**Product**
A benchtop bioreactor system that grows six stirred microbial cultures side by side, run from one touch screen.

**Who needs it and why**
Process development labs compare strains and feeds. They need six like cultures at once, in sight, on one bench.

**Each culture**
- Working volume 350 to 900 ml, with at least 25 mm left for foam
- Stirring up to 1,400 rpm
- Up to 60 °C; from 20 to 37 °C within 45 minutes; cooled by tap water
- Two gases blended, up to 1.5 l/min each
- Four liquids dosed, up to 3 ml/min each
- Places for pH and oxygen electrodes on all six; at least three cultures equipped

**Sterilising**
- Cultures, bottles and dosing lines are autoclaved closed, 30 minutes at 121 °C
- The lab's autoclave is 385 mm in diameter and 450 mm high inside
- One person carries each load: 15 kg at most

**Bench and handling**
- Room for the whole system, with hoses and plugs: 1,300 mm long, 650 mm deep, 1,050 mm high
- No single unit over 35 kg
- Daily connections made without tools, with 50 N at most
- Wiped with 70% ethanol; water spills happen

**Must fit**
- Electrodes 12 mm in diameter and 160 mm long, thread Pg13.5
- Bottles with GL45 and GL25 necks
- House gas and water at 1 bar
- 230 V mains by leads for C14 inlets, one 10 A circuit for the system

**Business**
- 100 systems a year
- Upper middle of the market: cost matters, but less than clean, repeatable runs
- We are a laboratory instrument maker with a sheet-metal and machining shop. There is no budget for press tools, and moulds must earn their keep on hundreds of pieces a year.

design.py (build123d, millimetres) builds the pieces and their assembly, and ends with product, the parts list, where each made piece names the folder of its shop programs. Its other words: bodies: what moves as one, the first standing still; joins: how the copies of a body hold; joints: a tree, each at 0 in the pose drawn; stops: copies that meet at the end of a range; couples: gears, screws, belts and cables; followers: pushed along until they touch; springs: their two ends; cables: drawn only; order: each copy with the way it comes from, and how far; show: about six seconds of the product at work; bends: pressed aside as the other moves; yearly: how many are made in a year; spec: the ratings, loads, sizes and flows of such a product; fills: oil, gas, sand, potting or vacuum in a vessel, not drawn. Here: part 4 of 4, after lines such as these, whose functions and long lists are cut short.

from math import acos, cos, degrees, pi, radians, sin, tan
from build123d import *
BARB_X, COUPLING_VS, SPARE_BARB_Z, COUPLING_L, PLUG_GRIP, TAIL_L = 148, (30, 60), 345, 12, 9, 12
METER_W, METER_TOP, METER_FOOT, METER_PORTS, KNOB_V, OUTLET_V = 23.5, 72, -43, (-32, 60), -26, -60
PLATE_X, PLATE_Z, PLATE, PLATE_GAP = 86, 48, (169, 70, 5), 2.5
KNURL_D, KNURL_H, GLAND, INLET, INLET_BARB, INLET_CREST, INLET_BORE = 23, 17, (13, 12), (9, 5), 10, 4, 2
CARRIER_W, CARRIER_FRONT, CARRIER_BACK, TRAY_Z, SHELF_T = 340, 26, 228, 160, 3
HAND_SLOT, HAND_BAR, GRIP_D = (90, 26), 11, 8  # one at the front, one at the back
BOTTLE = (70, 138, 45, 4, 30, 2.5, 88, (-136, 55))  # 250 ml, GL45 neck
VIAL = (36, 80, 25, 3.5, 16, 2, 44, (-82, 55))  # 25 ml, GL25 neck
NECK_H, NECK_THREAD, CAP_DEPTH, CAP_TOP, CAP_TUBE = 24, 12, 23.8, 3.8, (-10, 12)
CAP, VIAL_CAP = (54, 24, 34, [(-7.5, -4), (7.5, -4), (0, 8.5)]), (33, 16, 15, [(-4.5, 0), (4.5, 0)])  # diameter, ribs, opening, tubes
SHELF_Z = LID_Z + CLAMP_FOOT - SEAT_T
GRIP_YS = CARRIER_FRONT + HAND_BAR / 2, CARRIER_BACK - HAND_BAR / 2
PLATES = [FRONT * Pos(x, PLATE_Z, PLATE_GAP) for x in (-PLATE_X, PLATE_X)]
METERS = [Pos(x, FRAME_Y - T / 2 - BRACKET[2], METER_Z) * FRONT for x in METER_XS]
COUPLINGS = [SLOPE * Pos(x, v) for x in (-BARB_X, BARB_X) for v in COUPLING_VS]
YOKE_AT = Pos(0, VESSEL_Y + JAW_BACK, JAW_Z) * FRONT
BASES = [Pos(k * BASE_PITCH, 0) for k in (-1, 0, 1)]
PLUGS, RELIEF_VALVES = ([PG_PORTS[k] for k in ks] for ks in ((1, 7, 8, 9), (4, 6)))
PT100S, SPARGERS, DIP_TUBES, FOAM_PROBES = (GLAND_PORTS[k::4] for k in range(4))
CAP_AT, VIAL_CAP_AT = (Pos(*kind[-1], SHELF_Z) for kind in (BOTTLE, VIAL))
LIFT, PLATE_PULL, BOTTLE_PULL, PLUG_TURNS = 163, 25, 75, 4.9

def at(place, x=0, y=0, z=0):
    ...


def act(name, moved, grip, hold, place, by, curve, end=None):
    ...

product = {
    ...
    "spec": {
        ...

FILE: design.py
        "acts": [
            act("screw cap", "bottle 1", "Bottle-1", "Bottle cap-1", CAP_AT * Pos(BOTTLE[0] / 2, 0, -70), [["Bottle-1", "Bottle gasket-1"]], [(0, 1500), (0.02, 100), (0.1, 30), (1, 20)], 360 * NECK_THREAD / BOTTLE[3]),
            act("draw the bottle from its fork", "bottle cap 1", "Bottle cap-1", "Carrier shelf-1", CAP_AT * Pos(-CAP[0] / 2, 0, 14),
                [["Bottle cap-1", "Fork buffer-1"], ["Bottle cap-1", "Fork buffer-2"]], [(0, 1), (0.06, 12), (0.12, 8), (0.2, 1), (1, 0.3)]),
            act("pull the Pt100 from its pocket", "sensor 1", "Temperature probe-2", "Lid-2", PT100S[1] * Pos(4, 0, 24), [], [(0, 0.2), (1, 0.1)]),
            act("uncouple a cooler's hose", "coupling 1", "Coupling plug-2", "Tower-1", COUPLINGS[1] * Pos(6, 0, COUPLING_L + 5), ["a bought latch, and seal friction"], [(0, 15), (0.3, 8), (1, 0.1)]),
            act("lift the carrier", "carrier 1", "Grip-1", "Deck-1", Pos(0, GRIP_YS[0], SHELF_Z - SHELF_T - GRIP_D), ["Ring magnet-1", "Ring magnet-3"], [(0, 160), (0.05, 115), (0.15, 102), (1, 100)]),
            act("release the vessel clamp", "wing 1", "Wing screw-1", "Deck-1", YOKE_AT * Pos(0, 12, 8), [["Yoke stop-1", "Clamp post-1"], ["Jaw pad-1", "Vessel-1"], "Yoke spring-1"], [(0, 400), (0.02, 180), (0.3, 30), (1, 20)]),
            act("pull off a pump plate", "plate 1", "Pump plate-1", "Deck-1", PLATES[0] * Pos(0, PLATE[1] / 2, 3), [["Pin ring-1", "Pump plate-1"], ["Pin ring-2", "Pump plate-1"], "the rollers' friction on the spindles"], [(0, 22), (0.2, 20), (0.3, 13), (0.5, 12), (0.6, 2), (1, 1)]),
            act("unscrew the inoculation plug", "plug 1", "Port plug-3", "Lid-2", PLUGS[2] * Pos(KNURL_D / 2, 0, 9), [["Port plug-3", "Port seal-7"]], [(0, 600), (0.04, 200), (0.1, 15), (1, 10)], 360 * PLUG_TURNS),
            {"act": "set the gas flow", "joint": "needle 1", "from": 0, "to": 360, "grip": "Needle knob-1", "hold": "Flow meter-1", "at": at(BASES[0] * METERS[0], 8.5, KNOB_V, 30),
             "by": ["seal friction inside the valve"], "curve": [[0, 40], [10, 30], [360, 30]], "source": "worked"},
            act("take off the sample bottle", "sample bottle 1", "Sample bottle-1", "Sample cap-1", VIAL_CAP_AT * Pos(0, -VIAL[0] / 2, -45), [["Sample bottle-1", "Sample gasket-1"]], [(0, 500), (0.02, 50), (0.1, 15), (1, 10)], 360 * NECK_THREAD / VIAL[3]),
        ],
    },
}
